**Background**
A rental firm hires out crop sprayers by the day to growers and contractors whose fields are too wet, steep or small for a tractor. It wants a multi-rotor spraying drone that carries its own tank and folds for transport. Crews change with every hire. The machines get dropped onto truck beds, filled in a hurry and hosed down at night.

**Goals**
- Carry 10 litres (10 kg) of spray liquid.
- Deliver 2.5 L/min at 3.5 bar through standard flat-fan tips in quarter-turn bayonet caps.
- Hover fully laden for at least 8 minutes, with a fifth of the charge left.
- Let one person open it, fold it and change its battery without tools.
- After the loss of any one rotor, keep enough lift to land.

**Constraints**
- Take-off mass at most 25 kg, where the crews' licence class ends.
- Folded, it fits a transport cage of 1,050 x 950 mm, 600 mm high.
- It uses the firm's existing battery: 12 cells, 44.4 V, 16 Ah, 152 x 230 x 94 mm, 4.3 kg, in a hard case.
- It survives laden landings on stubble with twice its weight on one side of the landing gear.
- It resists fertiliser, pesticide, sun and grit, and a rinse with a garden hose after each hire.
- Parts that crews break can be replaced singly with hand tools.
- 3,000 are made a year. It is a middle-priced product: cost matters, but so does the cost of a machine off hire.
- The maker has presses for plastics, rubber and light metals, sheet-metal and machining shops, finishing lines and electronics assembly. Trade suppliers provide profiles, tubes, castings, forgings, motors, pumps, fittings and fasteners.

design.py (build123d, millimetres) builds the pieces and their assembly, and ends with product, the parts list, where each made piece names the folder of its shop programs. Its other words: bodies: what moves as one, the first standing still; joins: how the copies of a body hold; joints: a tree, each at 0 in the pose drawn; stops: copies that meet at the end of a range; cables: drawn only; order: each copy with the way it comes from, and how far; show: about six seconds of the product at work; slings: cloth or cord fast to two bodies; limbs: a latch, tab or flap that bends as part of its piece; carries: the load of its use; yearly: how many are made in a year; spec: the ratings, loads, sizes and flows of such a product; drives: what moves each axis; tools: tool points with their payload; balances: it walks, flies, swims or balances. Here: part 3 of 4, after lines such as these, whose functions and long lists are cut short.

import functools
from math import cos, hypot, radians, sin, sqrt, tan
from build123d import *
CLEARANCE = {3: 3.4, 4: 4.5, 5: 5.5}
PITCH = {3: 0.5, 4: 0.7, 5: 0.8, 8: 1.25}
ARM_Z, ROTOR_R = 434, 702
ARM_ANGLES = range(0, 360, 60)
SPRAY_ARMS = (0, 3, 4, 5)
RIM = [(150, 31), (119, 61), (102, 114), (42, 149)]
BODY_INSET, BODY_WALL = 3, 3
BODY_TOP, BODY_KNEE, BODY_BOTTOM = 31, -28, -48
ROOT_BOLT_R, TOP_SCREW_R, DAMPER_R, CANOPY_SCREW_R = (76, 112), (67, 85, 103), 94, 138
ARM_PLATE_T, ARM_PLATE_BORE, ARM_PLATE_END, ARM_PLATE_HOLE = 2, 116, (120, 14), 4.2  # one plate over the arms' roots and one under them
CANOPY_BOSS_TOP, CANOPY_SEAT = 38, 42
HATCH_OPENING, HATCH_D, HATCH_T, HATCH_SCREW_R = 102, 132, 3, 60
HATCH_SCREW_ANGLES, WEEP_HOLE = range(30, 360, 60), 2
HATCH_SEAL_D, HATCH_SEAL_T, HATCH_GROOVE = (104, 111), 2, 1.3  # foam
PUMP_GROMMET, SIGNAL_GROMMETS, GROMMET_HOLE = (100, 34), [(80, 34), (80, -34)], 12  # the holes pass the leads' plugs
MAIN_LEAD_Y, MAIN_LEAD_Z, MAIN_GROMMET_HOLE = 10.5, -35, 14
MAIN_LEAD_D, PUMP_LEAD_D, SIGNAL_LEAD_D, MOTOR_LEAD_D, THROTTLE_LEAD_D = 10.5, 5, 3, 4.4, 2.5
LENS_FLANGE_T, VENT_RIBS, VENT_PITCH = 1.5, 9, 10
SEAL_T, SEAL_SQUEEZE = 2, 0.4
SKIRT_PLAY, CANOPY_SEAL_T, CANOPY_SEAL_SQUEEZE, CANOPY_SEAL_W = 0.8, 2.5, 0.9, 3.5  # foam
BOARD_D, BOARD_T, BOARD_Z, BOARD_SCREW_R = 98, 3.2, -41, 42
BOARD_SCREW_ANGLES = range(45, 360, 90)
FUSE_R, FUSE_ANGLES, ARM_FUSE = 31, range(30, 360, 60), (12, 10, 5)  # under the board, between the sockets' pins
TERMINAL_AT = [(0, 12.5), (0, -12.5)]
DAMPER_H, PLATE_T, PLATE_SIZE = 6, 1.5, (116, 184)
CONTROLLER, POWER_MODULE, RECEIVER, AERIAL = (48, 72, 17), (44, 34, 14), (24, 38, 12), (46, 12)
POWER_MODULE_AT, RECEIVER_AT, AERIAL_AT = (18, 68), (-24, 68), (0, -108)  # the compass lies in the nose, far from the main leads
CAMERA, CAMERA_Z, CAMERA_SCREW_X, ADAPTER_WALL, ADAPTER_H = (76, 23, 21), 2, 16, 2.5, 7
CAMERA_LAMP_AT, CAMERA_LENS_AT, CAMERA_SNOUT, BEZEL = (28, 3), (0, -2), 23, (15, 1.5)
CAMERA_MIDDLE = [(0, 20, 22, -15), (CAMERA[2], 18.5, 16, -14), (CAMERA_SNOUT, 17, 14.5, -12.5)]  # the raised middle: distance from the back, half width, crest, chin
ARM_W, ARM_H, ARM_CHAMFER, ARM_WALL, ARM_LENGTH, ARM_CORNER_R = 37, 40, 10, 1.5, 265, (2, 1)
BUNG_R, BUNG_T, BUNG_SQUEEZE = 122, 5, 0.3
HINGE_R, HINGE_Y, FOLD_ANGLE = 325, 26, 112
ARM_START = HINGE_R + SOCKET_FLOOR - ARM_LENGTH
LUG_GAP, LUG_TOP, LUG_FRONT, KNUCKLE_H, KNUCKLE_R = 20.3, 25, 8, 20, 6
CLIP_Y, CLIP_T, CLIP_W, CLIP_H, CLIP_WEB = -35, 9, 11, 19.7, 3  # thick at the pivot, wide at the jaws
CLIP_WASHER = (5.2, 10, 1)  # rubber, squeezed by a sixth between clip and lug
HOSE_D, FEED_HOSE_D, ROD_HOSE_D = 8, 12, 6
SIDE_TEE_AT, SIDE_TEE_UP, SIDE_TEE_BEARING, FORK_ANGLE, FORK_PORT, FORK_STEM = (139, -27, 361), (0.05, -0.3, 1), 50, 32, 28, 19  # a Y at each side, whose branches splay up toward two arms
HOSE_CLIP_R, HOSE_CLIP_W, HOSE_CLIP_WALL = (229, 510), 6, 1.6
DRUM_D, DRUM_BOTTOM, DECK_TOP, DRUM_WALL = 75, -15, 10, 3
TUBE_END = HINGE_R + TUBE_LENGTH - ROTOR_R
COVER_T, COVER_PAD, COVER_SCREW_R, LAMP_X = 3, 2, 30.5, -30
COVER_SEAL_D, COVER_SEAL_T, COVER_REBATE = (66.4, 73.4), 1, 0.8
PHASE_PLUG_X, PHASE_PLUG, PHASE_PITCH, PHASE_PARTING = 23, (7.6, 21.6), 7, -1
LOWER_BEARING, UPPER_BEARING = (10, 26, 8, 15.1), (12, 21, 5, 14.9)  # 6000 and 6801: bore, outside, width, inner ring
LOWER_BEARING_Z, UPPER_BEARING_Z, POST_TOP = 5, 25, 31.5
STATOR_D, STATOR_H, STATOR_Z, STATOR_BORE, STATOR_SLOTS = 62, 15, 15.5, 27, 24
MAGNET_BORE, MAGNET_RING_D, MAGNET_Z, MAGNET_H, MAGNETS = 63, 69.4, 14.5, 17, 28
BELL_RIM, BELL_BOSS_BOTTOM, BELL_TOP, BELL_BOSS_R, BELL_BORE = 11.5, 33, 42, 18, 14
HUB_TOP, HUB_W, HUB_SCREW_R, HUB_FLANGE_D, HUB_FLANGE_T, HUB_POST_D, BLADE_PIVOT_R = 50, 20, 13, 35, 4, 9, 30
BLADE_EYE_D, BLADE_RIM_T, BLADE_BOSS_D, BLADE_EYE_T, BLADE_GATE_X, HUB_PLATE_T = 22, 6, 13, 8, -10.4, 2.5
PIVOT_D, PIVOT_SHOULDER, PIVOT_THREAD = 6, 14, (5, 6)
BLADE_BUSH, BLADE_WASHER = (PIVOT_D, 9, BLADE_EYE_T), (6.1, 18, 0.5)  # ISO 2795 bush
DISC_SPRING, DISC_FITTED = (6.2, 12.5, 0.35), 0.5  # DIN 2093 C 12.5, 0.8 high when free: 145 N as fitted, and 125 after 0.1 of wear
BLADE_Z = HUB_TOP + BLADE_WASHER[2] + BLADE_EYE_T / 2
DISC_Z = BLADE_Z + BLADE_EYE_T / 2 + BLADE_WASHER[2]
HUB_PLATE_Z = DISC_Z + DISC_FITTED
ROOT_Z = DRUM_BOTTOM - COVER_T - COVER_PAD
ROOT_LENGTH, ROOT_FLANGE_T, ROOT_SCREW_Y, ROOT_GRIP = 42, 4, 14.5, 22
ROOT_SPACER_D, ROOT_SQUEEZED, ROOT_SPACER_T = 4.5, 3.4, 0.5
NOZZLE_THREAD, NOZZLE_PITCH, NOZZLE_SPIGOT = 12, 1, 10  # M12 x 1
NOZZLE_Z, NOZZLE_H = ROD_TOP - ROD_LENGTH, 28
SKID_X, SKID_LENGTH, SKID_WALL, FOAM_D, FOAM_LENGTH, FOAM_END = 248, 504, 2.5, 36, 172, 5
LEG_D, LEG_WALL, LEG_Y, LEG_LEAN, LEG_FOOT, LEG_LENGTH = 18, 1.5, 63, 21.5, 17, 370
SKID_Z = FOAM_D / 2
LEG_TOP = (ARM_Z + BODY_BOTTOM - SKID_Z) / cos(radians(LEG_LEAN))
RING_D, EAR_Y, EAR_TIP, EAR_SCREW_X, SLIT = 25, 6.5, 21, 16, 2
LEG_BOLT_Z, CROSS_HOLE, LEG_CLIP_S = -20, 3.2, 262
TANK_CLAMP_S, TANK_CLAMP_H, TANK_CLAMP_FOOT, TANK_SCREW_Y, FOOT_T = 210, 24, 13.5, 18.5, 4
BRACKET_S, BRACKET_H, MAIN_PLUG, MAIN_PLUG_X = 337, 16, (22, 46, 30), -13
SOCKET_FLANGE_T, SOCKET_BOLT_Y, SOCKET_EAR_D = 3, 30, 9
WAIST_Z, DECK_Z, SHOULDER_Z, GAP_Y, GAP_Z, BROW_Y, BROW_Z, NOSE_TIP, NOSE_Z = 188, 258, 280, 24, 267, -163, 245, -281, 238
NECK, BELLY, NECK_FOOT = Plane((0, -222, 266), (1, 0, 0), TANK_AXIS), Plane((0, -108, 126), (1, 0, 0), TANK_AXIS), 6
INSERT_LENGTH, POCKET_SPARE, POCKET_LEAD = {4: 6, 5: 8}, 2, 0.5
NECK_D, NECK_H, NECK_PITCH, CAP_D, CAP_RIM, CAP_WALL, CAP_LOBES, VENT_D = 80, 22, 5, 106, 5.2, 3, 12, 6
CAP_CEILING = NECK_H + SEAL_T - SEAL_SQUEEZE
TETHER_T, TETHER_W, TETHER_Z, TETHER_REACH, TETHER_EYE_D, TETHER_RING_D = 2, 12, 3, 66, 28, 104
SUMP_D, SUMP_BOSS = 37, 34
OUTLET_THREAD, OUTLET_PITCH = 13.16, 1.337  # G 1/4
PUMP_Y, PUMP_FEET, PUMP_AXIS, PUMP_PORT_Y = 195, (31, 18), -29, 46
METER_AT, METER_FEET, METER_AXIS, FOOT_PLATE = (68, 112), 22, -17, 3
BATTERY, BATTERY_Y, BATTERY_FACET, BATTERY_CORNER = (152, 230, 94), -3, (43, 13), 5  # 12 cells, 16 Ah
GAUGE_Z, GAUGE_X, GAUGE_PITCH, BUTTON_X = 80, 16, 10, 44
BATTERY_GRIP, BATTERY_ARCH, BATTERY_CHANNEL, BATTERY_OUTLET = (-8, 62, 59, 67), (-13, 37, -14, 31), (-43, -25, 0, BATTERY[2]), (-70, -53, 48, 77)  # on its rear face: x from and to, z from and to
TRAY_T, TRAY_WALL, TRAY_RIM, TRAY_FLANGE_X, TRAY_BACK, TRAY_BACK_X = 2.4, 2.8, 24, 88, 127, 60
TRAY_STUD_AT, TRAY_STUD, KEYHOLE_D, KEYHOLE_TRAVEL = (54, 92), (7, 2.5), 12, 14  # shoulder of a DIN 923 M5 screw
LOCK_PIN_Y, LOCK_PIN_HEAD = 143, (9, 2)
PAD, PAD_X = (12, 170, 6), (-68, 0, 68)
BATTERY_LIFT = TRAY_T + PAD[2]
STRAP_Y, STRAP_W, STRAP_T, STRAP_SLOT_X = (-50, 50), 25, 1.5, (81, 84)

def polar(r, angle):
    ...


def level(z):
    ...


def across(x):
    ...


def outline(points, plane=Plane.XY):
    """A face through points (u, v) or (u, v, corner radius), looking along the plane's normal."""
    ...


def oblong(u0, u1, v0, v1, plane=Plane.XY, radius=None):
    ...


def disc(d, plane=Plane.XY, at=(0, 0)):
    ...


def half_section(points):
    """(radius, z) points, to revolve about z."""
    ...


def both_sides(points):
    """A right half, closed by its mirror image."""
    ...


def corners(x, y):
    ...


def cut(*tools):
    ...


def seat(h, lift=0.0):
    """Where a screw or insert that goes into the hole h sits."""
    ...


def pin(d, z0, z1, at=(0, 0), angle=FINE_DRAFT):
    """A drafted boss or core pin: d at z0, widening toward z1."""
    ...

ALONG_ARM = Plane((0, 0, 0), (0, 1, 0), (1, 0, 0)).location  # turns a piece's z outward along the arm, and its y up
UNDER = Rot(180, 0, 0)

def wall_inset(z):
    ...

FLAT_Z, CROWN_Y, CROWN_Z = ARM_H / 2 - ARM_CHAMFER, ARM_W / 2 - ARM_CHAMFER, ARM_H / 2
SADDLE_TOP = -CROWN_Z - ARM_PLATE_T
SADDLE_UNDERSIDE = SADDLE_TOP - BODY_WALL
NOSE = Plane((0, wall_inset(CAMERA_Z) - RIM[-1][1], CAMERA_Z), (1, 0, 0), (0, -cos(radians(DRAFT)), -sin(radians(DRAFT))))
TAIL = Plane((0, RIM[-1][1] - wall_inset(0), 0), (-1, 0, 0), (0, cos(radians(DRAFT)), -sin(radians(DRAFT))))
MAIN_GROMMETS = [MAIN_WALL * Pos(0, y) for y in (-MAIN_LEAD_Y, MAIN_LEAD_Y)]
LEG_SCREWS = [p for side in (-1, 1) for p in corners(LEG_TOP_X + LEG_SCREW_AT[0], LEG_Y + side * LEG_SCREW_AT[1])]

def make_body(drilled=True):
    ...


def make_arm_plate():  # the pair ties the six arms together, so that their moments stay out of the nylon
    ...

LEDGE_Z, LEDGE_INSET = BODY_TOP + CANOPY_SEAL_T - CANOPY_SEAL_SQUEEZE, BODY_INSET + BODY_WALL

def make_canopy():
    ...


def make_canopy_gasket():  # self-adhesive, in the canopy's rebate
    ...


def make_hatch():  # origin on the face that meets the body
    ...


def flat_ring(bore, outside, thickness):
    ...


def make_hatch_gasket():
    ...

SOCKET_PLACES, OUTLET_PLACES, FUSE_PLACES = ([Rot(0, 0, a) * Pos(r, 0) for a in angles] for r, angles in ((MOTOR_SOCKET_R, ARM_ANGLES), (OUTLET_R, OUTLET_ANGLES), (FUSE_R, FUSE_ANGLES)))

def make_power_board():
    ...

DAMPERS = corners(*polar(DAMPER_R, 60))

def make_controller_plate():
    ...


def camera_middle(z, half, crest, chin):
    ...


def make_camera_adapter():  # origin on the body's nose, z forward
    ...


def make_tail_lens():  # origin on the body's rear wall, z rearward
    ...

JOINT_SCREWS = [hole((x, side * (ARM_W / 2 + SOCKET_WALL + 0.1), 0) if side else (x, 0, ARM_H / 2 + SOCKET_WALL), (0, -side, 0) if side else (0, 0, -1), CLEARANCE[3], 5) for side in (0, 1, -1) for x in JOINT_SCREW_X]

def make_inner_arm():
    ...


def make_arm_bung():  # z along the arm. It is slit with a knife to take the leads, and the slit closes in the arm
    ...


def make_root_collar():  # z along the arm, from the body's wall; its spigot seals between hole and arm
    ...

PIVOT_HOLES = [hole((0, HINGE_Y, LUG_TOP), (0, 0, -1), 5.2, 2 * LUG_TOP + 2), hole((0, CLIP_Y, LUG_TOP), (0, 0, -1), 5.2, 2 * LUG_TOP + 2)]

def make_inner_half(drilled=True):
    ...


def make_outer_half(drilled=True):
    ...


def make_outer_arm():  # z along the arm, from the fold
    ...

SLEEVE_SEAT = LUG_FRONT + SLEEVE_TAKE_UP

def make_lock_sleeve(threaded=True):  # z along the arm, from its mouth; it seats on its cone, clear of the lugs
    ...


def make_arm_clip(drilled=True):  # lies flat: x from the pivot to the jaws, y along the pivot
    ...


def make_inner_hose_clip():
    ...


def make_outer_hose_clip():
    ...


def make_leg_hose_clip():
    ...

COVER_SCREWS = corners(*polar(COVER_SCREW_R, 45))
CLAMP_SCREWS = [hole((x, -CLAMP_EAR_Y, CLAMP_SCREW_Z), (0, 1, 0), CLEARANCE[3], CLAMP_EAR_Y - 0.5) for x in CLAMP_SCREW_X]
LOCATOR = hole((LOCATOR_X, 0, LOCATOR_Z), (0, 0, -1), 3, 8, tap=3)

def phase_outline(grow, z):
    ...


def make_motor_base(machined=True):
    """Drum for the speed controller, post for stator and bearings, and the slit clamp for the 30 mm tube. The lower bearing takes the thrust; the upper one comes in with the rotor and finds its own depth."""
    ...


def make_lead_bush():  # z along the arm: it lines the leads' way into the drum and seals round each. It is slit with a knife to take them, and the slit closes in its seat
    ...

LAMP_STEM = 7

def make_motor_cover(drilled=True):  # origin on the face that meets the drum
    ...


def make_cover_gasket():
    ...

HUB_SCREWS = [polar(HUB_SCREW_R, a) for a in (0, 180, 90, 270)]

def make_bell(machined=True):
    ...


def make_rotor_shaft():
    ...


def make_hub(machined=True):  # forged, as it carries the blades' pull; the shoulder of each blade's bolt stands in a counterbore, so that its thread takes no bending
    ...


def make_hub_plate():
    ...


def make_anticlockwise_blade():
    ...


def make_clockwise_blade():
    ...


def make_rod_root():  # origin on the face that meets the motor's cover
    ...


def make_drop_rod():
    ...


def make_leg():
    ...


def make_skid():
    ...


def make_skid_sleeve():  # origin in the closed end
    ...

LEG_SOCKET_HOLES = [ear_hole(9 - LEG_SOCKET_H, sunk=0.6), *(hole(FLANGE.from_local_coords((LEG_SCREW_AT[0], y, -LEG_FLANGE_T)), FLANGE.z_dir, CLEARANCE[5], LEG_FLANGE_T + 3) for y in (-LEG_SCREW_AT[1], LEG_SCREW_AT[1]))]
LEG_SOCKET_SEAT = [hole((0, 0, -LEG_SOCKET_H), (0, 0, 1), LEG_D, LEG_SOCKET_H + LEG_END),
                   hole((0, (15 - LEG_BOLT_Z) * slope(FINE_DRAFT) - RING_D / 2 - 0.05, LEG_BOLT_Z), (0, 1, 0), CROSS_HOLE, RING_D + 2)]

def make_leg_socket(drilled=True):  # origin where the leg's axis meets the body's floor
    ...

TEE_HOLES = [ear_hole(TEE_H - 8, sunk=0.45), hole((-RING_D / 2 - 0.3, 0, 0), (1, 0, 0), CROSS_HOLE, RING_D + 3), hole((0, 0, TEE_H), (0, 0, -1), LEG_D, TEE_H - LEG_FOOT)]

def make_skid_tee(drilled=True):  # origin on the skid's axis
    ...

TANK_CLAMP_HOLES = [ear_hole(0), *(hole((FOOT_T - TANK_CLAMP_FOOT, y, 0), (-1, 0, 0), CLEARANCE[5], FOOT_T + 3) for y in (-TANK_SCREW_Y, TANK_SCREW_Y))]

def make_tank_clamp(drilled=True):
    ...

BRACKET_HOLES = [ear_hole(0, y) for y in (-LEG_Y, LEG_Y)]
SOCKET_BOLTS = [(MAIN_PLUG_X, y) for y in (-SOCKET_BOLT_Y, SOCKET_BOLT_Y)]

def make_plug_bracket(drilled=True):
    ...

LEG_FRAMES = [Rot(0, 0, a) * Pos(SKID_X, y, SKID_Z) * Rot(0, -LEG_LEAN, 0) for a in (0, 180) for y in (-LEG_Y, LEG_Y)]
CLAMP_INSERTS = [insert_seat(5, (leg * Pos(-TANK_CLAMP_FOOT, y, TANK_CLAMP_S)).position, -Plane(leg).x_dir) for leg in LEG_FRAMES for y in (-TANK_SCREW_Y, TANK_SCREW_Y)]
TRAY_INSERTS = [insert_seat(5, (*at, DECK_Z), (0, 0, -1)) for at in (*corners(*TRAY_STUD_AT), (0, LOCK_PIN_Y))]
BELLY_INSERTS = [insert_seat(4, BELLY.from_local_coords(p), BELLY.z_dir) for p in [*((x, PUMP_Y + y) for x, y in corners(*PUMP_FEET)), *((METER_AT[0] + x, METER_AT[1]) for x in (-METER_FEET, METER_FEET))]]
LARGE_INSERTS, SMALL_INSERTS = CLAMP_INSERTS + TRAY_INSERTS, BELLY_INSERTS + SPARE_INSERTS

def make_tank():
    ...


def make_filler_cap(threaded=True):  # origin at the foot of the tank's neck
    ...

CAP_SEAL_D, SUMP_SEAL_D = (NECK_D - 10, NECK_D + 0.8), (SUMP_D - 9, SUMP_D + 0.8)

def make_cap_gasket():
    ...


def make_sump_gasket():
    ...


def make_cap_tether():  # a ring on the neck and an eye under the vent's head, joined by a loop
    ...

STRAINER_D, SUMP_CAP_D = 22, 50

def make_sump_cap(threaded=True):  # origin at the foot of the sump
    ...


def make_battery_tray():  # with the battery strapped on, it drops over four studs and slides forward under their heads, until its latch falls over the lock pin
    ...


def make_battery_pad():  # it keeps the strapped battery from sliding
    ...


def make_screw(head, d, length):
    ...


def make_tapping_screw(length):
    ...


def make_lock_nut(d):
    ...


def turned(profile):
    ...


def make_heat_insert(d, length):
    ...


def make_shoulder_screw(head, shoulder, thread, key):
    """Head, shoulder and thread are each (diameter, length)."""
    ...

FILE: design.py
def make_blade_bolt():
    return make_shoulder_screw((10, 3), (PIVOT_D - 0.03, PIVOT_SHOULDER), PIVOT_THREAD, outline([polar(1.75, a) for a in range(0, 360, 60)]))


def make_disc_spring():
    bore, outside, t = DISC_SPRING
    return turned([(bore / 2, DISC_FITTED - t), (outside / 2, 0), (outside / 2, t), (bore / 2, DISC_FITTED)])


def make_tray_stud():
    return make_shoulder_screw((11, 2.7), TRAY_STUD, (5, 7), oblong(-6, 6, -0.6, 0.6))


def make_root_spacer():  # the screw tightens on it, and its flange squeezes the silicone
    r, end = ROOT_SPACER_D / 2, -ROOT_SQUEEZED - ROOT_SPACER_T
    return turned([(1.6, 0), (r, 0), (r, -ROOT_SQUEEZED), (3.75, -ROOT_SQUEEZED), (3.75, end), (1.6, end)])


def make_lock_pin():
    return make_shoulder_screw(LOCK_PIN_HEAD, (5, 1), (5, 7), outline([polar(1.75, a) for a in range(0, 360, 60)]))


def make_grommet(d, lead):  # slit, so that it goes round its lead after the plug has passed the hole
    r, rim, bore = d / 2, d / 2 + 1.25, lead / 2
    return turned([(bore, -1.5), (rim, -1.5), (rim, 0), (r, 0), (r, BODY_WALL), (r + 1, BODY_WALL), (r - 0.5, BODY_WALL + 2), (bore, BODY_WALL + 2)])


STUD, POST_H, POST_TAP = 6, CANOPY_BOSS_TOP - CROWN_Z, 8


def make_canopy_post():
    with BuildPart() as post:
        with BuildSketch():
            RegularPolygon(2.75, 6, major_radius=False)
        extrude(amount=POST_H)
        extrude(disc(3), -STUD)
        extrude(disc(3, level(POST_H)), -POST_TAP, mode=Mode.SUBTRACT)
    return post.part


def make_damper():
    return turned([(0, -STUD), (1.5, -STUD), (1.5, 0), (4, 0), (4, DAMPER_H), (1.5, DAMPER_H), (1.5, 1.5), (0, 1.5)])


def make_bearing_ring(bearing, outer):
    bore, outside, width, inner = bearing
    return flat_ring(inner + 0.2, outside, width) if outer else flat_ring(bore, inner, width)


def make_stator():
    with BuildPart() as stator:
        with BuildSketch():
            Circle(STATOR_D / 2)
            Circle(STATOR_D / 2 - 1.5, mode=Mode.SUBTRACT)
            with PolarLocations(STATOR_D / 2, STATOR_SLOTS, start_angle=180 / STATOR_SLOTS):
                Rectangle(4, 1.8, mode=Mode.SUBTRACT)
            Circle(19)
            Circle(STATOR_BORE / 2, mode=Mode.SUBTRACT)
        extrude(amount=STATOR_H)
        coil = Solid.extrude(oblong(-2.3, 2.3, -2.5, STATOR_H + 2.5, across(18.5), 2), (STATOR_D / 2 - 19.8, 0, 0))
        with PolarLocations(0, STATOR_SLOTS):
            add(coil)
    return stator.part


def make_magnet_ring():
    with BuildPart() as ring:
        with BuildSketch():
            Circle(MAGNET_RING_D / 2)
            Circle(MAGNET_BORE / 2, mode=Mode.SUBTRACT)
            with PolarLocations(MAGNET_BORE / 2, MAGNETS):
                Rectangle(3.6, 1.2, mode=Mode.SUBTRACT)
        extrude(amount=MAGNET_H)
    return ring.part


SPEED_CONTROLLER = (40, 40, 6)


def make_speed_controller():
    with BuildPart() as module:
        with BuildSketch():
            RectangleRounded(*SPEED_CONTROLLER[:2], 6)
        extrude(amount=SPEED_CONTROLLER[2])
        with BuildSketch(level(SPEED_CONTROLLER[2])):
            with GridLocations(9, 9, 3, 2):
                Rectangle(6, 5)
        extrude(amount=1.2)
        extrude(oblong(-SPEED_CONTROLLER[0] / 2, -14, -8, 8), SPEED_CONTROLLER[2] + 10)
        for y in (-15, 15):
            extrude(disc(10, across(-12), (y, SPEED_CONTROLLER[2] + 4.5)), 24)
        extrude(phase_outline(0, 0), PHASE_PARTING - DRUM_BOTTOM)
    return module.part


def make_phase_plug():  # potted into the deck, it meets the speed controller's socket as the cover goes on
    with BuildPart() as plug:
        extrude(phase_outline(0, PHASE_PARTING), DECK_TOP - PHASE_PARTING)
        extrude(phase_outline(1, DECK_TOP), 1)
    return plug.part


def make_arm_lamp():
    with BuildPart() as lamp:
        revolve(half_section([(0, -17), (6, -17, 4), (10.5, -9, 4), (10.5, 0), (0, 0)]), Axis.Z)
        extrude(disc(LAMP_STEM - 0.1, at=(4, 0)), COVER_T)
    return lamp.part


def make_nozzle_body():  # origin on the rod's lower end; the hose pushes into its threaded spigot
    with BuildPart() as nozzle:
        revolve(half_section([(0, NOZZLE_SPIGOT), (NOZZLE_THREAD / 2, NOZZLE_SPIGOT), (NOZZLE_THREAD / 2, 0), (11.5, 0), (11.5, -6), (8.5, -7), (8.5, -NOZZLE_H), (0, -NOZZLE_H)]), Axis.Z)
        revolve(outline([(0, 0), (0, 7), (-11, 7), (-11, 13, 1), (-24, 13, 2), (-26, 9.5), (-34, 8, 2), (-34, 0)], level(-15)), Axis((0, 0, -15), (1, 0, 0)))
        with BuildSketch(across(-12)):
            with Locations((0, -15)):
                with PolarLocations(13.4, 8, start_angle=22.5):
                    Circle(1.6)
        extrude(amount=-20, mode=Mode.SUBTRACT)
        extrude(disc(4, level(-NOZZLE_H)), NOZZLE_H, mode=Mode.SUBTRACT)
        extrude(disc(ROD_HOSE_D), NOZZLE_SPIGOT, mode=Mode.SUBTRACT)
    return nozzle.part


def make_nozzle_cap():  # bayonet cap with its flat-fan tip
    with BuildPart() as cap:
        revolve(half_section([(2, 0), (13.5, 0, 1), (13.5, -14), (10, -21), (5, -21), (4.5, -25, 2), (0.5, -25), (2, -18)]), Axis.Z)
        extrude(outline(both_sides([(9, -19), (17, -17, 2), (17, -4, 2), (9, -1)]), Plane.YZ), 1.5, both=True)
        extrude(disc(4, level(-18)), 18, mode=Mode.SUBTRACT)
        extrude(outline([(-1.2, -25), (1.2, -25), (0, -22.5)], Plane.YZ), 6, both=True, mode=Mode.SUBTRACT)
    return cap.part


PUSH_IN = 12  # how far a hose goes into its port


def push_in(d, length):
    """The half section of a push-in port for a hose of d, from the fitting's middle."""
    return [(d / 2 - 1, 0), (d / 2 + 1.5, 0), (d / 2 + 1.5, length - 13), (d / 2 + 3, length - 12), (d / 2 + 3, length - 4), (d / 2 + 1.5, length - 4), (d / 2 + 1.5, length - 2), (d / 2 + 3, length - 2),
            (d / 2 + 3, length), (d / 2, length), (d / 2, length - PUSH_IN), (d / 2 - 1, length - PUSH_IN)]


def fitting(*ports):
    """Push-in ports (hose, length, direction) that meet in the origin."""
    with BuildPart() as part:
        for d, length, way in ports:
            add(Plane((0, 0, 0), z_dir=way).from_local_coords(Solid.revolve(half_section(push_in(d, length)), 360, Axis.Z)))
        for d, length, way in ports:
            extrude(disc(d - 2, Plane((0, 0, 0), z_dir=way)), length, mode=Mode.SUBTRACT)
    return part.part


REDUCER_HALF, TEE_PORT, ELBOW_DROP, ELBOW_PORT, PUMP_PORT, METER_PORT = 16, 21, 14, 26, 38, 29


def feed_ports(at, way, length):
    """A unit's inlet and outlet: two push-in ports for the feed hose, back to back."""
    for plane in (Plane(at, z_dir=way), Plane(at, z_dir=-Vector(way))):
        add(plane.from_local_coords(Solid.revolve(half_section(push_in(FEED_HOSE_D, length)), 360, Axis.Z)))
        extrude(disc(FEED_HOSE_D - 2, plane), length, mode=Mode.SUBTRACT)


def make_reducer():
    return fitting((HOSE_D, REDUCER_HALF, (0, 0, 1)), (ROD_HOSE_D, REDUCER_HALF, (0, 0, -1)))


def make_feed_tee():
    return fitting((HOSE_D, TEE_PORT, (1, 0, 0)), (HOSE_D, TEE_PORT, (-1, 0, 0)), (FEED_HOSE_D, TEE_PORT + 3, (0, 1, 0)))


def fork_branch(end):
    return end * sin(radians(FORK_ANGLE)), 0, cos(radians(FORK_ANGLE))


def make_side_tee():
    return fitting((HOSE_D, FORK_STEM, (0, 0, -1)), *((HOSE_D, FORK_PORT, fork_branch(end)) for end in (1, -1)))


def make_outlet_elbow():  # origin on the face that seats
    with BuildPart() as elbow:
        revolve(half_section([(0, 9), (OUTLET_THREAD / 2, 9), (OUTLET_THREAD / 2, 0), (8, 0), (8, -ELBOW_DROP - 8, 5), (0, -ELBOW_DROP - 8)]), Axis.Z)
        with BuildSketch():
            RegularPolygon(9.5, 6, major_radius=False)
        extrude(amount=-5)
        add(Plane((0, 0, -ELBOW_DROP), z_dir=(-1, 0, 0)).from_local_coords(Solid.revolve(half_section(push_in(FEED_HOSE_D, ELBOW_PORT)), 360, Axis.Z)))
        extrude(disc(9, level(-ELBOW_DROP - 4)), ELBOW_DROP + 13, mode=Mode.SUBTRACT)
        extrude(disc(9, across(0), (0, -ELBOW_DROP)), -ELBOW_PORT, mode=Mode.SUBTRACT)
    return elbow.part


def make_strainer():  # the gasket grips its flange, and a ring in the cap centres it
    with BuildPart() as strainer:
        revolve(half_section([(STRAINER_D / 2 - 1, 0), (SUMP_SEAL_D[0] / 2 + 0.3, 0), (SUMP_SEAL_D[0] / 2 + 0.3, 1.3), (STRAINER_D / 2, 1.3), (STRAINER_D / 2, 34, 3), (0, 34), (0, 33), (STRAINER_D / 2 - 1, 33, 2)]), Axis.Z)
        with BuildSketch(level(7)):
            with PolarLocations(STRAINER_D / 2, 12):
                Rectangle(4, 2.5)
        extrude(amount=22, mode=Mode.SUBTRACT)
    return strainer.part


def make_vent():  # origin on the cap's ceiling
    top = CAP_WALL + TETHER_T
    return turned([(1, -2.5), (VENT_D / 2 - 0.5, -2.5), (VENT_D / 2 + 0.7, 0), (VENT_D / 2, 0), (VENT_D / 2, top), (8, top), (8, top + 2.5, 1.5), (1, top + 2.5)])


def make_pump():  # origin between its feet; 123 x 76 x 53.5
    axis = Axis((0, 0, PUMP_AXIS), (0, 1, 0))
    with BuildPart() as pump:
        with BuildSketch():
            RectangleRounded(2 * PUMP_FEET[0] + 14, 2 * PUMP_FEET[1] + 14, 6)
            with Locations(*corners(*PUMP_FEET)):
                Circle(CLEARANCE[4] / 2, mode=Mode.SUBTRACT)
        extrude(amount=-FOOT_PLATE)
        extrude(oblong(-14, 14, -20, 24), -12)
        revolve(outline([(0, -62), (24.5, -62, 4), (24.5, -8), (21, -6), (21, 26), (0, 26)], level(PUMP_AXIS)), axis)
        extrude(outline(both_sides([(21, PUMP_AXIS - 24, 6), (26, PUMP_AXIS + 23, 6)]), Plane.XZ.offset(-58)), 34)
        with BuildSketch(Plane.XZ.offset(-58)):
            with Locations((0, PUMP_AXIS)):
                Circle(8)
                with PolarLocations(19, 6):
                    Circle(2.7)
                with PolarLocations(11, 6, start_angle=30):
                    Rectangle(14, 2)
        extrude(amount=-3)
        feed_ports((0, PUMP_PORT_Y, PUMP_AXIS), (1, 0, 0), PUMP_PORT)
        revolve(outline([(0, -58), (21.5, -58), (21.5, -12), (4.05, -12), (4.05, 6), (10, 6), (10, 20), (0, 20)], level(PUMP_AXIS)), axis, mode=Mode.SUBTRACT)
    return pump.part


def make_pump_rotor():  # z along the shaft, with the eccentric that works the diaphragms
    with BuildPart() as rotor:
        revolve(half_section([(0, -57.8), (21, -57.8), (21, -12.2), (4, -12.2), (4, 8), (0, 8)]), Axis.Z)
        extrude(disc(15, level(7), (1.5, 0)), 12)
    return rotor.part


def make_flow_meter():
    with BuildPart() as meter:
        with BuildSketch():
            SlotCenterToCenter(2 * METER_FEET, 14)
            with GridLocations(2 * METER_FEET, 0, 2, 1):
                Circle(CLEARANCE[4] / 2, mode=Mode.SUBTRACT)
        extrude(amount=-FOOT_PLATE)
        extrude(disc(33), -28)
        feed_ports((0, 0, METER_AXIS), (0, 1, 0), METER_PORT)
    return meter.part


def make_battery():  # origin in the middle of its underside; faceted in front, with gauge, grip and outlet at the rear
    w, l, h = BATTERY[0] / 2, BATTERY[1] / 2, BATTERY[2]
    rear = Plane.XZ.offset(-l)
    with BuildPart() as battery:
        extrude(outline(both_sides([(BATTERY_FACET[0], -l, 4), (w, BATTERY_FACET[1] - l, 5), (w, l - BATTERY_CORNER), (w - BATTERY_CORNER, l)])), h)
        chamfer(battery.edges().group_by(Axis.Z)[-1], 2.5)
        extrude(oblong(*BATTERY_CHANNEL, rear), 3, mode=Mode.SUBTRACT)
        extrude(oblong(*BATTERY_ARCH, rear, 14), 7, taper=10, mode=Mode.SUBTRACT)
        extrude(oblong(BATTERY_ARCH[0] + 9, BATTERY_ARCH[1] - 9, BATTERY_ARCH[3] - 17, BATTERY_ARCH[3] - 11, rear.offset(7), 2), -4)
        extrude(oblong(*BATTERY_GRIP, rear, 2), -6, taper=12)
        extrude(oblong(*BATTERY_OUTLET, rear, 3), -5, taper=5)
        extrude(oblong(GAUGE_X - 22, BUTTON_X + 9, GAUGE_Z - 6, GAUGE_Z + 6, rear, 2), 1, mode=Mode.SUBTRACT)
        with BuildSketch(rear.offset(1)):
            with Locations((GAUGE_X, GAUGE_Z)):
                with GridLocations(GAUGE_PITCH, 0, 4, 1):
                    Rectangle(2.5, 7)
            with Locations((BUTTON_X, GAUGE_Z)):
                RectangleRounded(8, 7, 1.5)
        extrude(amount=-1.5)
    return battery.part


def make_battery_strap():  # origin on the tank's deck. Each end is turned back through a slot in the tray's flange
    x, top, slot, edge, t = BATTERY[0] / 2, BATTERY_LIFT + BATTERY[2], STRAP_SLOT_X[1], TRAY_FLANGE_X, STRAP_T
    under, over = TRAY_RIM, TRAY_RIM + TRAY_WALL
    half = [(x, top, 1), (slot - t, over), (slot - t, under - t, 1), (edge + t, under - t, 1), (edge + t, over), (slot + t, over + 18), (slot, over + 18), (edge, over), (edge, under), (slot, under), (slot, over), (x + t, top + t, 1 + t)]
    with BuildPart() as strap:
        extrude(outline(both_sides(half), Plane.XZ), STRAP_W / 2, both=True)
    return strap.part


def make_box(w, l, h, radius=2):
    with BuildPart() as box:
        with BuildSketch():
            RectangleRounded(w, l, radius)
        extrude(amount=h)
    return box.part


def make_main_socket():  # panel type: its flange takes the push of plugging in, and two bolts through its ears the pull
    with BuildPart() as socket:
        with BuildSketch():
            RectangleRounded(MAIN_PLUG[0] + 4, MAIN_PLUG[1] + 4, 2)
            SlotCenterToCenter(2 * SOCKET_BOLT_Y, SOCKET_EAR_D, rotation=90)
            with GridLocations(0, 2 * SOCKET_BOLT_Y, 1, 2):
                Circle(CLEARANCE[3] / 2, mode=Mode.SUBTRACT)
        extrude(amount=SOCKET_FLANGE_T)
        add(make_box(*MAIN_PLUG))
    return socket.part


def make_module(w, l, h):
    """A cased electronic module with a stepped lid."""
    with BuildPart() as module:
        add(make_box(w, l, h - 2, 3))
        extrude(oblong(-w / 2 + 2, w / 2 - 2, -l / 2 + 2, l / 2 - 2, level(h - 2), 3), 2, taper=30)
    return module.part


XT60, XT30, TERMINAL, SIGNAL_PLUG, SIGNAL_PLUG_IN = (8.2, 15.6, 8), (5.2, 10.2, 14), (20, 20, 9), (4.5, 8, 8), 4
SIGNAL_PLUG_GRIP = 0.04  # the sockets are this much tighter than the plugs
PORT_Z, FC_X, FC_Y = 7, CONTROLLER[0] / 2, CONTROLLER[1] / 2


def port(x, y, bearing):
    """A socket in a module's side; z leads out of it."""
    return Plane((x, y, PORT_Z), (0, 0, 1), (*polar(1, bearing), 0)).location


CONTROLLER_PORTS = {**{f"rotor {k + 1}": port(FC_X * side, round(polar(26, a)[1], 1), 90 - 90 * side) for k, a in enumerate(ARM_ANGLES) for side in [-1 if 90 < a < 270 else 1]},
                    "pump": port(FC_X, 11.25, 0), "meter": port(FC_X, -11.25, 0), "supply": port(10, FC_Y, 90), "lamp": port(-4, FC_Y, 90), "receiver": port(-16, FC_Y, 90), "aerial": port(0, -FC_Y, -90)}
CAMERA_PORT = port(-5, -RECEIVER[1] / 2, -90)  # in the receiver
PORTS = {**CONTROLLER_PORTS, "camera": Pos(*RECEIVER_AT) * CAMERA_PORT}


def module_with_sockets(size, ports):
    w, l, h = SIGNAL_PLUG
    with BuildPart() as module:
        add(make_module(*size))
        with Locations(*[place * Pos(0, 0, -SIGNAL_PLUG_IN) for place in ports]):
            add(make_keyed_plug(w - SIGNAL_PLUG_GRIP, l - SIGNAL_PLUG_GRIP, h), mode=Mode.SUBTRACT)
    return module.part


def make_flight_controller():
    return module_with_sockets(CONTROLLER, CONTROLLER_PORTS.values())


def make_receiver():
    return module_with_sockets(RECEIVER, [CAMERA_PORT])


def make_keyed_plug(w, l, h):
    with BuildPart() as plug:
        extrude(outline(both_sides([(w / 2, -l / 2), (w / 2, l / 2 - w / 3), (w / 6, l / 2)])), h)
    return plug.part


def make_terminal():
    with BuildPart() as terminal:
        add(make_box(*TERMINAL, 1))
        extrude(disc(8), TERMINAL[2], mode=Mode.SUBTRACT)
    return terminal.part


LUG_T, LUG_W, LUG_BARREL_D, LUG_BARREL = 2.5, 13, 9.5, (11, 29)
LUG_AXIS = LUG_T - LUG_BARREL_D / 2


def make_cable_lug():  # its barrel hangs beside the terminal
    with BuildPart() as lug:
        with BuildSketch():
            Circle(LUG_W / 2)
            add(oblong(0, LUG_BARREL[0] + 3, -LUG_W / 2, LUG_W / 2))
            Circle(4.2, mode=Mode.SUBTRACT)
        extrude(amount=LUG_T)
        extrude(disc(LUG_BARREL_D, across(LUG_BARREL[0]), (0, LUG_AXIS - 0.1)), LUG_BARREL[1] - LUG_BARREL[0])
    return lug.part


CAMERA_EYES = [(*CAMERA_LENS_AT, CAMERA_SNOUT - BEZEL[1]), *((side * CAMERA_LAMP_AT[0], CAMERA_LAMP_AT[1], CAMERA[2] - BEZEL[1]) for side in (-1, 1))]


def make_camera():  # origin on its back, z forward; a round wing for each lamp, and a raised middle for the lens
    with BuildPart() as camera:
        with BuildSketch():
            with Locations((0, CAMERA_LAMP_AT[1])):
                SlotOverall(*CAMERA[:2])
        extrude(amount=CAMERA[2])
        chamfer(camera.edges().group_by(Axis.Z)[-1], 1.8)
        loft([camera_middle(*section) for section in CAMERA_MIDDLE], ruled=True)
        cut(*(pin(BEZEL[0] - 2, z, z + BEZEL[1], (x, y), 35) for x, y, z in CAMERA_EYES))
        for x in (-CAMERA_SCREW_X, CAMERA_SCREW_X):
            extrude(disc(3, at=(x, 0)), 8, mode=Mode.SUBTRACT)
    return camera.part


def make_eye():
    return turned([(0, 0), (5.5, 0), (5.5, 0.6), (3.5, 1.6), (0, 2)])


# ---------------------------------------------------------------- assembly

def facing(at, z):
    return Plane(at, z_dir=z).location


CENTRE = Pos(0, 0, ARM_Z)
ARMS = [CENTRE * Rot(0, 0, a) for a in ARM_ANGLES]
FOLDS = [arm * Pos(HINGE_R, 0, 0) for arm in ARMS]
CLIPS = [fold * Pos(0, CLIP_Y, 0) * Rot(0, 0, 180) * Rot(90, 0, 0) for fold in FOLDS]
MOTORS = [arm * Pos(ROTOR_R, 0, 0) for arm in ARMS]
HUBS = [motor * Rot(0, 0, 90) for motor in MOTORS]
BLADE_PLACES = [hub * Rot(0, 0, a) * Pos(BLADE_PIVOT_R, 0, 0) for hub in HUBS for a in (0, 180)]
SPRAYERS = [MOTORS[k] for k in SPRAY_ARMS]
FLOOR = CENTRE * Pos(0, 0, BODY_BOTTOM)
BOARD_TOP = CENTRE * Pos(0, 0, BOARD_Z + BOARD_T)
TERMINALS = [BOARD_TOP * Pos(*at) * Rot(0, 0, 180) for at in TERMINAL_AT]
OUTLETS = [BOARD_TOP * place for place in OUTLET_PLACES]
DAMPER_Z = CROWN_Z + ARM_PLATE_T
PLATE_Z = DAMPER_Z + DAMPER_H
PLATE_TOP = CENTRE * Pos(0, 0, PLATE_Z + PLATE_T)
CAMERA_SEAT = CENTRE * NOSE.location
CAMERA_BACK = CAMERA_SEAT * Pos(0, 0, ADAPTER_WALL)
TAIL_SEAT = CENTRE * TAIL.location
STATUS_LAMP = (22, 20, 6)
SKIDS = [Rot(0, 0, a) * Pos(SKID_X, 0, SKID_Z) * Rot(0, -LEG_LEAN, 0) * Rot(-90, 0, 0) for a in (0, 180)]
LEG_SOCKETS = [leg * Pos(0, 0, LEG_TOP) for leg in LEG_FRAMES]
TANK_CLAMPS = [leg * Pos(0, 0, TANK_CLAMP_S) for leg in LEG_FRAMES]
BRACKET = LEG_FRAMES[2] * Pos(0, LEG_Y, BRACKET_S)
MAIN_SOCKET = BRACKET * Pos(MAIN_PLUG_X, 0, -BRACKET_H / 2 - SOCKET_FLANGE_T)
EARS = [*((place, LEG_SOCKET_HOLES[0]) for place in LEG_SOCKETS), *((place, TANK_CLAMP_HOLES[0]) for place in TANK_CLAMPS), *((BRACKET, h) for h in BRACKET_HOLES), *((place, TEE_HOLES[0]) for place in LEG_FRAMES)]
SUMP, FILLER = BELLY.location, NECK.location
PUMP, METER = SUMP * Pos(0, PUMP_Y), SUMP * Pos(*METER_AT)
FEED_TEE = METER * Pos(0, -76, METER_AXIS)
SIDE_TEES = [Plane((side * SIDE_TEE_AT[0], *SIDE_TEE_AT[1:]), Vector(*polar(1, 90 - side * (90 - SIDE_TEE_BEARING))).project_to_plane(Plane((0, 0, 0), z_dir=up)), up).location
             for side in (1, -1) for up in [(side * SIDE_TEE_UP[0], *SIDE_TEE_UP[1:])]]
FRONT_LEGS = (0, 3)
LEG_CLIPS = [LEG_FRAMES[i] * Pos(0, 0, LEG_CLIP_S) * Rot(0, 0, a) for i, a in zip(FRONT_LEGS, (180, 0))]
REDUCER = Pos(-28, 0, -56) * Rot(0, -52, 0)


def far_side(h):
    """The seat of the nut on a screw through both ears of a slit ring."""
    return facing(h["at"] + h["along"] * 2 * abs((h["at"].Y + EAR_Y + LEG_Y / 2) % LEG_Y - LEG_Y / 2 - EAR_Y), h["along"])


if __name__ == "__main__":
    inner_arm, root_collar, inner_half, outer_half, lock_sleeve, arm_clip = make_inner_arm(), make_root_collar(), make_inner_half(), make_outer_half(), make_lock_sleeve(), make_arm_clip()
    inner_hose_clip, outer_hose_clip, carbon_tube = make_inner_hose_clip(), make_outer_hose_clip(), make_outer_arm()
    motor_base, motor_cover, bell, rotor_shaft, hub, hub_plate = make_motor_base(), make_motor_cover(), make_bell(), make_rotor_shaft(), make_hub(), make_hub_plate()
    blade_cw, blade_ccw, blade_washer, shaft_washer = make_clockwise_blade(), make_anticlockwise_blade(), flat_ring(*BLADE_WASHER), flat_ring(4.3, 12, 1)
    stator, magnet_ring, speed_controller, arm_lamp = make_stator(), make_magnet_ring(), make_speed_controller(), make_arm_lamp()
    lower_outer, lower_inner, upper_outer, upper_inner = (make_bearing_ring(b, outer) for b in (LOWER_BEARING, UPPER_BEARING) for outer in (True, False))
    rod_root, drop_rod, nozzle_body, nozzle_cap, reducer, side_tee = make_rod_root(), make_drop_rod(), make_nozzle_body(), make_nozzle_cap(), make_reducer(), make_side_tee()
    leg, skid, skid_sleeve, leg_socket, skid_tee, tank_clamp = make_leg(), make_skid(), make_skid_sleeve(), make_leg_socket(), make_skid_tee(), make_tank_clamp()
    arm_plate, damper, strap, terminal, cable_lug, eye = make_arm_plate(), make_damper(), make_battery_strap(), make_terminal(), make_cable_lug(), make_eye()
    lead_bush, arm_bung, cover_gasket, clip_washer = make_lead_bush(), make_arm_bung(), make_cover_gasket(), flat_ring(*CLIP_WASHER)
    signal_grommet, main_grommet = make_grommet(GROMMET_HOLE, SIGNAL_LEAD_D), make_grommet(MAIN_GROMMET_HOLE, MAIN_LEAD_D)
    blade_bolt, disc_spring, tray_stud, phase_plug = make_blade_bolt(), make_disc_spring(), make_tray_stud(), make_phase_plug()
    blade_bush, root_spacer, leg_hose_clip, battery_pad = flat_ring(*BLADE_BUSH), make_root_spacer(), make_leg_hose_clip(), make_battery_pad()
    seal_m3, washer_m4, washer_m5 = flat_ring(3.2, 7, 0.5), flat_ring(4.3, 9, 0.8), flat_ring(5.3, 10, 1)
    xt60, xt30, signal_plug, arm_fuse = make_keyed_plug(*XT60), make_keyed_plug(*XT30), make_keyed_plug(*SIGNAL_PLUG), make_box(*ARM_FUSE, 1)
    canopy_post, insert_m5, tank_insert_m4, tank_insert_m5 = make_canopy_post(), make_heat_insert(5, 8), *(make_heat_insert(d, INSERT_LENGTH[d]) for d in (4, 5))
    nut_m3, nut_m4, nut_m5 = (make_lock_nut(d) for d in (3, 4, 5))
    cap, button, tapping = functools.cache(functools.partial(make_screw, "cap")), functools.cache(functools.partial(make_screw, "button")), functools.cache(make_tapping_screw)

    assembly = Compound(children=[
        CENTRE * make_body(),  # Body-1
        CENTRE * make_canopy(),  # Canopy-1

        CENTRE * Pos(0, 0, LEDGE_Z - CANOPY_SEAL_T) * make_canopy_gasket(),  # Canopy gasket-1
        *[arm * Pos(CANOPY_SCREW_R, 0, CROWN_Z) * canopy_post for arm in ARMS],  # Canopy post
        *[arm * Pos(CANOPY_SCREW_R, 0, CANOPY_SEAT) * seal_m3 for arm in ARMS],  # Canopy washer
        *[arm * Pos(CANOPY_SCREW_R, 0, CANOPY_SEAT + 0.5) * button(3, 10) for arm in ARMS],  # Canopy screw
        *[FLOOR * Pos(*at) * UNDER * insert_m5 for at in LEG_SCREWS],  # Floor insert
        *[FLOOR * Pos(*at) * signal_grommet for at in SIGNAL_GROMMETS],  # Grommet
        FLOOR * Pos(*PUMP_GROMMET) * make_grommet(GROMMET_HOLE, PUMP_LEAD_D),  # Pump grommet-1
        *[CENTRE * place * main_grommet for place in MAIN_GROMMETS],  # Main grommet
        FLOOR * make_hatch(),  # Hatch-1
        FLOOR * Pos(0, 0, -HATCH_GROOVE) * make_hatch_gasket(),  # Hatch gasket-1
        *[FLOOR * Pos(*polar(HATCH_SCREW_R, a), -HATCH_T) * UNDER * tapping(13) for a in HATCH_SCREW_ANGLES],  # Hatch screw
        CENTRE * Pos(0, 0, BOARD_Z) * make_power_board(),  # Power board-1
        *[BOARD_TOP * Pos(*polar(BOARD_SCREW_R, a)) * tapping(9.5) for a in BOARD_SCREW_ANGLES],  # Board screw
        *[BOARD_TOP * place * Rot(0, 0, 90) * xt60 for place in SOCKET_PLACES],  # Motor socket
        *[BOARD_TOP * place * Pos(0, 0, XT60[2]) * Rot(0, 0, 90) * xt60 for place in SOCKET_PLACES],  # Motor plug
        *[place * xt30 for place in OUTLETS],  # Outlet
        *[CENTRE * Pos(0, 0, BOARD_Z) * place * UNDER * arm_fuse for place in FUSE_PLACES],  # Arm fuse
        *[place * terminal for place in TERMINALS],  # Terminal
        *[place * Pos(0, 0, TERMINAL[2]) * cable_lug for place in TERMINALS],  # Cable lug
        *[place * Pos(0, 0, TERMINAL[2] + LUG_T) * button(8, 10) for place in TERMINALS],  # Terminal screw
        *[CENTRE * Pos(*at, DAMPER_Z) * damper for at in DAMPERS],  # Damper
        CENTRE * Pos(0, 0, PLATE_Z) * make_controller_plate(),  # Controller plate-1
        *[PLATE_TOP * Pos(*at) * button(3, 5) for at in DAMPERS],  # Plate screw
        PLATE_TOP * make_flight_controller(),  # Flight controller-1
        *[PLATE_TOP * place * Pos(0, 0, -SIGNAL_PLUG_IN) * signal_plug for place in PORTS.values()],  # Signal plug
        PLATE_TOP * Pos(*POWER_MODULE_AT) * make_module(*POWER_MODULE),  # Power module-1
        PLATE_TOP * Pos(*RECEIVER_AT) * make_receiver(),  # Receiver-1
        PLATE_TOP * Pos(*AERIAL_AT) * turned([(0, 0), (AERIAL[0] / 2, 0), (AERIAL[0] / 2, AERIAL[1], 5), (0, AERIAL[1])]),  # Satellite aerial-1
        CAMERA_SEAT * make_camera_adapter(),  # Camera adapter-1
        CAMERA_BACK * make_camera(),  # Camera-1
        CAMERA_BACK * Pos(*CAMERA_EYES[0]) * eye,  # Camera lens-1
        *[CAMERA_BACK * Pos(*at) * eye for at in CAMERA_EYES[1:]],  # Camera lamp
        *[CAMERA_SEAT * Pos(x, 0, -BODY_WALL) * UNDER * button(3, 12) for x in (-CAMERA_SCREW_X, CAMERA_SCREW_X)],  # Camera screw
        TAIL_SEAT * make_tail_lens(),  # Tail lens-1
        TAIL_SEAT * Pos(0, 18, -BODY_WALL - LENS_FLANGE_T) * UNDER * make_box(*STATUS_LAMP),  # Status lamp-1
        *[arm * Pos(ARM_START, 0, 0) * inner_arm for arm in ARMS],  # Inner arm
        *[arm * Pos(BUNG_R, 0, 0) * ALONG_ARM * arm_bung for arm in ARMS],  # Arm bung
        *[CENTRE * Pos(0, 0, z) * arm_plate for z in (SADDLE_TOP, CROWN_Z)],  # Arm plate
        *[arm * Pos(r, 0, DAMPER_Z) * button(4, 8) for arm in ARMS for r in TOP_SCREW_R],  # Arm plate screw
        *[arm * Pos(r, 0, ARM_WALL - ARM_H / 2) * cap(4, 14) for arm in ARMS for r in ROOT_BOLT_R],  # Root bolt
        *[arm * Pos(r, 0, SADDLE_UNDERSIDE) * UNDER * washer_m4 for arm in ARMS for r in ROOT_BOLT_R],  # Root washer
        *[arm * Pos(r, 0, SADDLE_UNDERSIDE - 0.8) * UNDER * nut_m4 for arm in ARMS for r in ROOT_BOLT_R],  # Root nut
        *[arm * Pos(RIM[0][0] - wall_inset(0), 0, 0) * ALONG_ARM * root_collar for arm in ARMS],  # Root collar
        *[arm * Pos(HOSE_CLIP_R[0], 0, 0) * ALONG_ARM * inner_hose_clip for arm in ARMS],  # Inner hose clip
        *[fold * inner_half for fold in FOLDS],  # Inner half
        *[fold * seat(h) * button(3, 8) for fold in FOLDS for h in JOINT_SCREWS],  # Joint screw
        *[fold * seat(PIVOT_HOLES[0]) * button(5, 60) for fold in FOLDS],  # Hinge bolt
        *[fold * Pos(0, HINGE_Y, -LUG_TOP) * UNDER * nut_m5 for fold in FOLDS],  # Hinge nut
        *[place * arm_clip for place in CLIPS],  # Arm clip
        *[fold * Pos(0, CLIP_Y, z) * clip_washer for fold in FOLDS for z in (CLIP_H, -CLIP_H - CLIP_WASHER[2])],  # Clip washer
        *[fold * seat(PIVOT_HOLES[1]) * button(5, 60) for fold in FOLDS],  # Clip bolt
        *[fold * Pos(0, CLIP_Y, -LUG_TOP) * UNDER * nut_m5 for fold in FOLDS],  # Clip nut
        *[fold * outer_half for fold in FOLDS],  # Outer half
        *[fold * Pos(SLEEVE_SEAT, 0, 0) * ALONG_ARM * Rot(0, 0, -90) * lock_sleeve for fold in FOLDS],  # Lock sleeve
        *[fold * ALONG_ARM * carbon_tube for fold in FOLDS],  # Outer arm
        *[arm * Pos(HOSE_CLIP_R[1], 0, 0) * ALONG_ARM * outer_hose_clip for arm in ARMS],  # Outer hose clip
        *[motor * motor_base for motor in MOTORS],  # Motor base
        *[motor * seat(h) * cap(3, 16) for motor in MOTORS for h in CLAMP_SCREWS],  # Clamp screw
        *[motor * seat(LOCATOR) * button(3, 6) for motor in MOTORS],  # Locating screw
        *[motor * Pos(TUBE_END - 0.5, 0, 0) * ALONG_ARM * lead_bush for motor in MOTORS],  # Lead bush
        *[motor * Pos(0, 0, DRUM_BOTTOM) * motor_cover for motor in MOTORS],  # Motor cover
        *[motor * Pos(0, 0, DRUM_BOTTOM - COVER_REBATE) * cover_gasket for motor in MOTORS],  # Cover gasket
        *[motor * Pos(*at, DRUM_BOTTOM - COVER_T) * UNDER * button(3, 10) for motor in MOTORS for at in COVER_SCREWS],  # Cover screw
        *[motor * Pos(0, 0, DRUM_BOTTOM) * speed_controller for motor in MOTORS],  # Speed controller
        *[motor * Pos(LAMP_X, 0, DRUM_BOTTOM - COVER_T) * arm_lamp for motor in MOTORS],  # Arm lamp
        *[motor * Pos(0, 0, STATOR_Z) * stator for motor in MOTORS],  # Stator
        *[motor * phase_plug for motor in MOTORS],  # Phase plug
        *[motor * Pos(0, 0, LOWER_BEARING_Z) * lower_outer for motor in MOTORS],  # Lower bearing outer ring
        *[motor * Pos(0, 0, LOWER_BEARING_Z) * lower_inner for motor in MOTORS],  # Lower bearing inner ring
        *[motor * Pos(0, 0, UPPER_BEARING_Z) * upper_outer for motor in MOTORS],  # Upper bearing outer ring
        *[motor * Pos(0, 0, UPPER_BEARING_Z) * upper_inner for motor in MOTORS],  # Upper bearing inner ring
        *[place * bell for place in HUBS],  # Bell
        *[place * Pos(0, 0, MAGNET_Z) * magnet_ring for place in HUBS],  # Magnet ring
        *[place * rotor_shaft for place in HUBS],  # Rotor shaft
        *[place * Pos(0, 0, LOWER_BEARING_Z - 1) * shaft_washer for place in HUBS],  # Shaft washer
        *[place * Pos(0, 0, LOWER_BEARING_Z - 1) * UNDER * button(4, 10) for place in HUBS],  # Shaft screw
        *[place * hub for place in HUBS],  # Hub
        *[place * Pos(*at, BELL_TOP + HUB_FLANGE_T) * cap(3, 10) for place in HUBS for at in HUB_SCREWS[2:]],  # Hub screw
        *[place * Pos(0, 0, HUB_PLATE_Z) * hub_plate for place in HUBS],  # Hub plate
        *[place * Pos(*at, HUB_PLATE_Z + HUB_PLATE_T) * button(3, 25) for place in HUBS for at in HUB_SCREWS[:2]],  # Hub plate screw
        *[place * Pos(0, 0, BLADE_Z) * blade_cw for i, place in enumerate(BLADE_PLACES) if i // 2 % 2 == 0],  # Clockwise blade
        *[place * Pos(0, 0, BLADE_Z) * blade_ccw for i, place in enumerate(BLADE_PLACES) if i // 2 % 2],  # Anticlockwise blade
        *[place * Pos(0, 0, HUB_TOP + BLADE_WASHER[2]) * blade_bush for place in BLADE_PLACES],  # Blade bush
        *[place * Pos(0, 0, z) * blade_washer for place in BLADE_PLACES for z in (HUB_TOP, DISC_Z - BLADE_WASHER[2])],  # Blade washer
        *[place * Pos(0, 0, DISC_Z) * disc_spring for place in BLADE_PLACES],  # Blade spring
        *[place * Pos(0, 0, HUB_PLATE_Z + HUB_PLATE_T) * blade_bolt for place in BLADE_PLACES],  # Blade bolt
        *[motor * Pos(0, 0, ROOT_Z) * rod_root for motor in SPRAYERS],  # Rod root
        *[motor * Pos(0, y, ROOT_Z) * root_spacer for motor in SPRAYERS for y in (-ROOT_SCREW_Y, ROOT_SCREW_Y)],  # Rod spacer
        *[motor * Pos(0, y, ROOT_Z - ROOT_SQUEEZED - ROOT_SPACER_T) * UNDER * button(3, 8) for motor in SPRAYERS for y in (-ROOT_SCREW_Y, ROOT_SCREW_Y)],  # Rod screw
        *[motor * Pos(0, 0, NOZZLE_Z) * drop_rod for motor in SPRAYERS],  # Drop rod
        *[motor * Pos(0, 0, NOZZLE_Z) * nozzle_body for motor in SPRAYERS],  # Nozzle body
        *[motor * Pos(0, 0, NOZZLE_Z - NOZZLE_H) * nozzle_cap for motor in SPRAYERS],  # Nozzle cap
        *[motor * REDUCER * reducer for motor in SPRAYERS],  # Hose reducer
        *[place * leg_socket for place in LEG_SOCKETS],  # Leg socket
        *[place * seat(h) * washer_m5 for place in LEG_SOCKETS for h in LEG_SOCKET_HOLES[1:]],  # Leg socket washer
        *[place * seat(h, 1) * cap(5, 12) for place in LEG_SOCKETS for h in LEG_SOCKET_HOLES[1:]],  # Leg socket screw
        *[place * Pos(0, 0, LEG_FOOT) * leg for place in LEG_FRAMES],  # Leg
        *[place * seat(LEG_SOCKET_SEAT[1]) * button(3, 30) for place in LEG_SOCKETS],  # Leg bolt
        *[place * Rot(0, 0, 180) * seat(LEG_SOCKET_SEAT[1]) * nut_m3 for place in LEG_SOCKETS],  # Leg nut
        *[place * leg_hose_clip for place in LEG_CLIPS],  # Leg hose clip
        *[place * tank_clamp for place in TANK_CLAMPS],  # Tank clamp
        BRACKET * make_plug_bracket(),  # Plug bracket-1
        *[place * skid_tee for place in LEG_FRAMES],  # Skid tee
        *[place * seat(h) * cap(3, 18) for place, h in EARS],  # Ring screw
        *[place * far_side(h) * nut_m3 for place, h in EARS],  # Ring nut
        *[place * Pos(0, 0, -SKID_LENGTH / 2) * skid for place in SKIDS],  # Skid
        *[place * seat(TEE_HOLES[1]) * button(3, 30) for place in LEG_FRAMES],  # Skid bolt
        *[place * Rot(0, 0, 180) * seat(TEE_HOLES[1], 0.12) * nut_m3 for place in LEG_FRAMES],  # Skid nut
        *[place * end * Pos(0, 0, -SKID_LENGTH / 2 - FOAM_END) * skid_sleeve for place in SKIDS for end in (Pos(), UNDER)],  # Skid sleeve
        MAIN_SOCKET * make_main_socket(),  # Main socket-1
        *[BRACKET * Pos(*at, -BRACKET_H / 2 - SOCKET_FLANGE_T) * UNDER * cap(3, 25) for at in SOCKET_BOLTS],  # Socket bolt
        *[BRACKET * Pos(*at, BRACKET_H / 2) * nut_m3 for at in SOCKET_BOLTS],  # Socket nut
        MAIN_SOCKET * UNDER * make_box(*MAIN_PLUG),  # Battery plug-1
        Pos() * make_tank(),  # Tank-1
        *[seat(h) * tank_insert_m5 for h in LARGE_INSERTS],  # Large tank insert
        *[seat(h) * tank_insert_m4 for h in SMALL_INSERTS],  # Small tank insert
        *[seat(h, FOOT_T) * button(5, 12) for h in CLAMP_INSERTS],  # Tank screw
        FILLER * make_filler_cap(),  # Filler cap-1
        FILLER * Pos(0, 0, CAP_CEILING - SEAL_T) * make_cap_gasket(),  # Cap gasket-1
        FILLER * make_cap_tether(),  # Cap tether-1
        FILLER * Pos(0, 0, CAP_CEILING) * make_vent(),  # Vent valve-1
        SUMP * make_sump_cap(),  # Sump cap-1
        SUMP * Pos(0, 0, -CAP_CEILING) * make_sump_gasket(),  # Sump gasket-1
        SUMP * Pos(0, 0, -CAP_CEILING) * make_strainer(),  # Strainer-1
        SUMP * Pos(0, 0, -SUMP_BOSS) * make_outlet_elbow(),  # Outlet elbow-1
        PUMP * make_pump(),  # Pump-1
        PUMP * Pos(0, 0, PUMP_AXIS) * Rot(-90, 0, 0) * make_pump_rotor(),  # Pump rotor-1
        METER * make_flow_meter(),  # Flow meter-1
        *[seat(h, FOOT_PLATE) * cap(4, 8) for h in BELLY_INSERTS],  # Pump screw
        FEED_TEE * make_feed_tee(),  # Feed tee-1
        *[place * side_tee for place in SIDE_TEES],  # Side tee
        Pos(0, 0, DECK_Z) * make_battery_tray(),  # Battery tray-1
        *[seat(h, TRAY_STUD[1]) * tray_stud for h in TRAY_INSERTS[:-1]],  # Tray screw
        seat(TRAY_INSERTS[-1]) * make_lock_pin(),  # Lock pin-1
        *[Pos(x, BATTERY_Y, DECK_Z + TRAY_T) * battery_pad for x in PAD_X],  # Battery pad
        Pos(0, BATTERY_Y, DECK_Z + BATTERY_LIFT) * make_battery(),  # Battery-1
        *[Pos(0, y, DECK_Z) * strap for y in STRAP_Y],  # Battery strap
    ])


# ---------------------------------------------------------------- product

BLACK, PAINTED, ANODISED, STEEL = "#26272a plastic", "#2b2c2f paint", "#2b2c2f anodised", "stainless steel"
NYLON, DIE_CAST = "PA6-GF30", "aluminium A380"


def made(name, material, finish=BLACK, **more):
    return {name: {"folder": name.lower().replace(" ", "_"), "material": material, "finish": finish, **more}}


def unit(name, what, finish, grams, material="ABS", **more):
    return {name: {"bought": what, "finish": finish, "material": material, "grams": grams, **more}}


def thread(male, d, start, end, pitch=None):
    return {"male": male, "d": d, "pitch": pitch or PITCH[d], "from": list(start), "to": list(end)}


STANDARD = {
    "Canopy screw": "ISO7380 M3x10", "Floor insert": "INSERT M5x8", "Hatch screw": "TAPPING 2.9x13", "Board screw": "TAPPING 2.9x9.5", "Terminal screw": "ISO7380 M8x10",
    "Plate screw": "ISO7380 M3x5", "Camera screw": "ISO7380 M3x12", "Root bolt": "ISO4762 M4x14", "Root nut": "ISO10511 M4", "Joint screw": "ISO7380 M3x8", "Hinge bolt": "ISO7380 M5x60",
    "Hinge nut": "ISO7040 M5", "Clip bolt": "ISO7380 M5x60", "Clip nut": "ISO7040 M5", "Clamp screw": "ISO4762 M3x16", "Cover screw": "ISO7380 M3x10", "Lower bearing outer ring": "BEARING 6000",
    "Lower bearing inner ring": "BEARING 6000", "Upper bearing outer ring": "BEARING 6801", "Upper bearing inner ring": "BEARING 6801", "Shaft screw": "ISO7380 M4x10", "Hub screw": "ISO4762 M3x10",
    "Hub plate screw": "ISO7380 M3x25", "Locating screw": "ISO7380 M3x6", "Rod screw": "ISO7380 M3x8", "Leg socket screw": "ISO4762 M5x12", "Ring screw": "ISO4762 M3x18",
    "Ring nut": "ISO10511 M3", "Skid bolt": "ISO7380 M3x30", "Skid nut": "ISO10511 M3", "Leg bolt": "ISO7380 M3x30", "Leg nut": "ISO10511 M3", "Canopy washer": "NYLON M3", "Root washer": "ISO7089 M4",
    "Leg socket washer": "ISO7089 M5", "Tank screw": "ISO7380 M5x12", "Pump screw": "ISO4762 M4x8", "Arm plate screw": "ISO7380 M4x8",
    "Large tank insert": "INSERT M5x8", "Small tank insert": "INSERT M4x6", "Socket bolt": "ISO4762 M3x25", "Socket nut": "ISO10511 M3"}
A2 = {"material": "stainless steel 304", "finish": STEEL}
MOTOR = "frameless outrunner motor 6215, 180 rpm/V, 44 V 60 A, 3.4 N m"
PUMP_UNIT = "diaphragm pump with 12 mm push-in ports, brushless motor and its own driver for a throttle pulse, 44 V 60 W, 5 L/min, 0.35 MPa, IP67"
NOZZLE = "spray nozzle with 6 mm push-in inlet, anti-drip diaphragm, bayonet cap and 110-015 flat-fan tip"
CAMERA_UNIT = "FPV camera with two LED lamps, 12 V 3 W"
XT60_PAIR, MAIN_PAIR = "XT60 connector pair, 60 A", "QS12 anti-spark connector pair with panel flange and angled hood, 250 A, 380 A peak"
PIECES = {
    **made("Body", NYLON), **made("Canopy", "ABS", "#0b4ff0 paint"), **made("Canopy gasket", "foam", "black rubber"), **made("Hatch", NYLON), **made("Hatch gasket", "foam", "black rubber"),
    **made("Power board", "FR4", "green plastic"), **made("Controller plate", "aluminium 5052-H32", ANODISED), **made("Camera adapter", NYLON), **made("Tail lens", "PC", "#b9bcc0 plastic"),
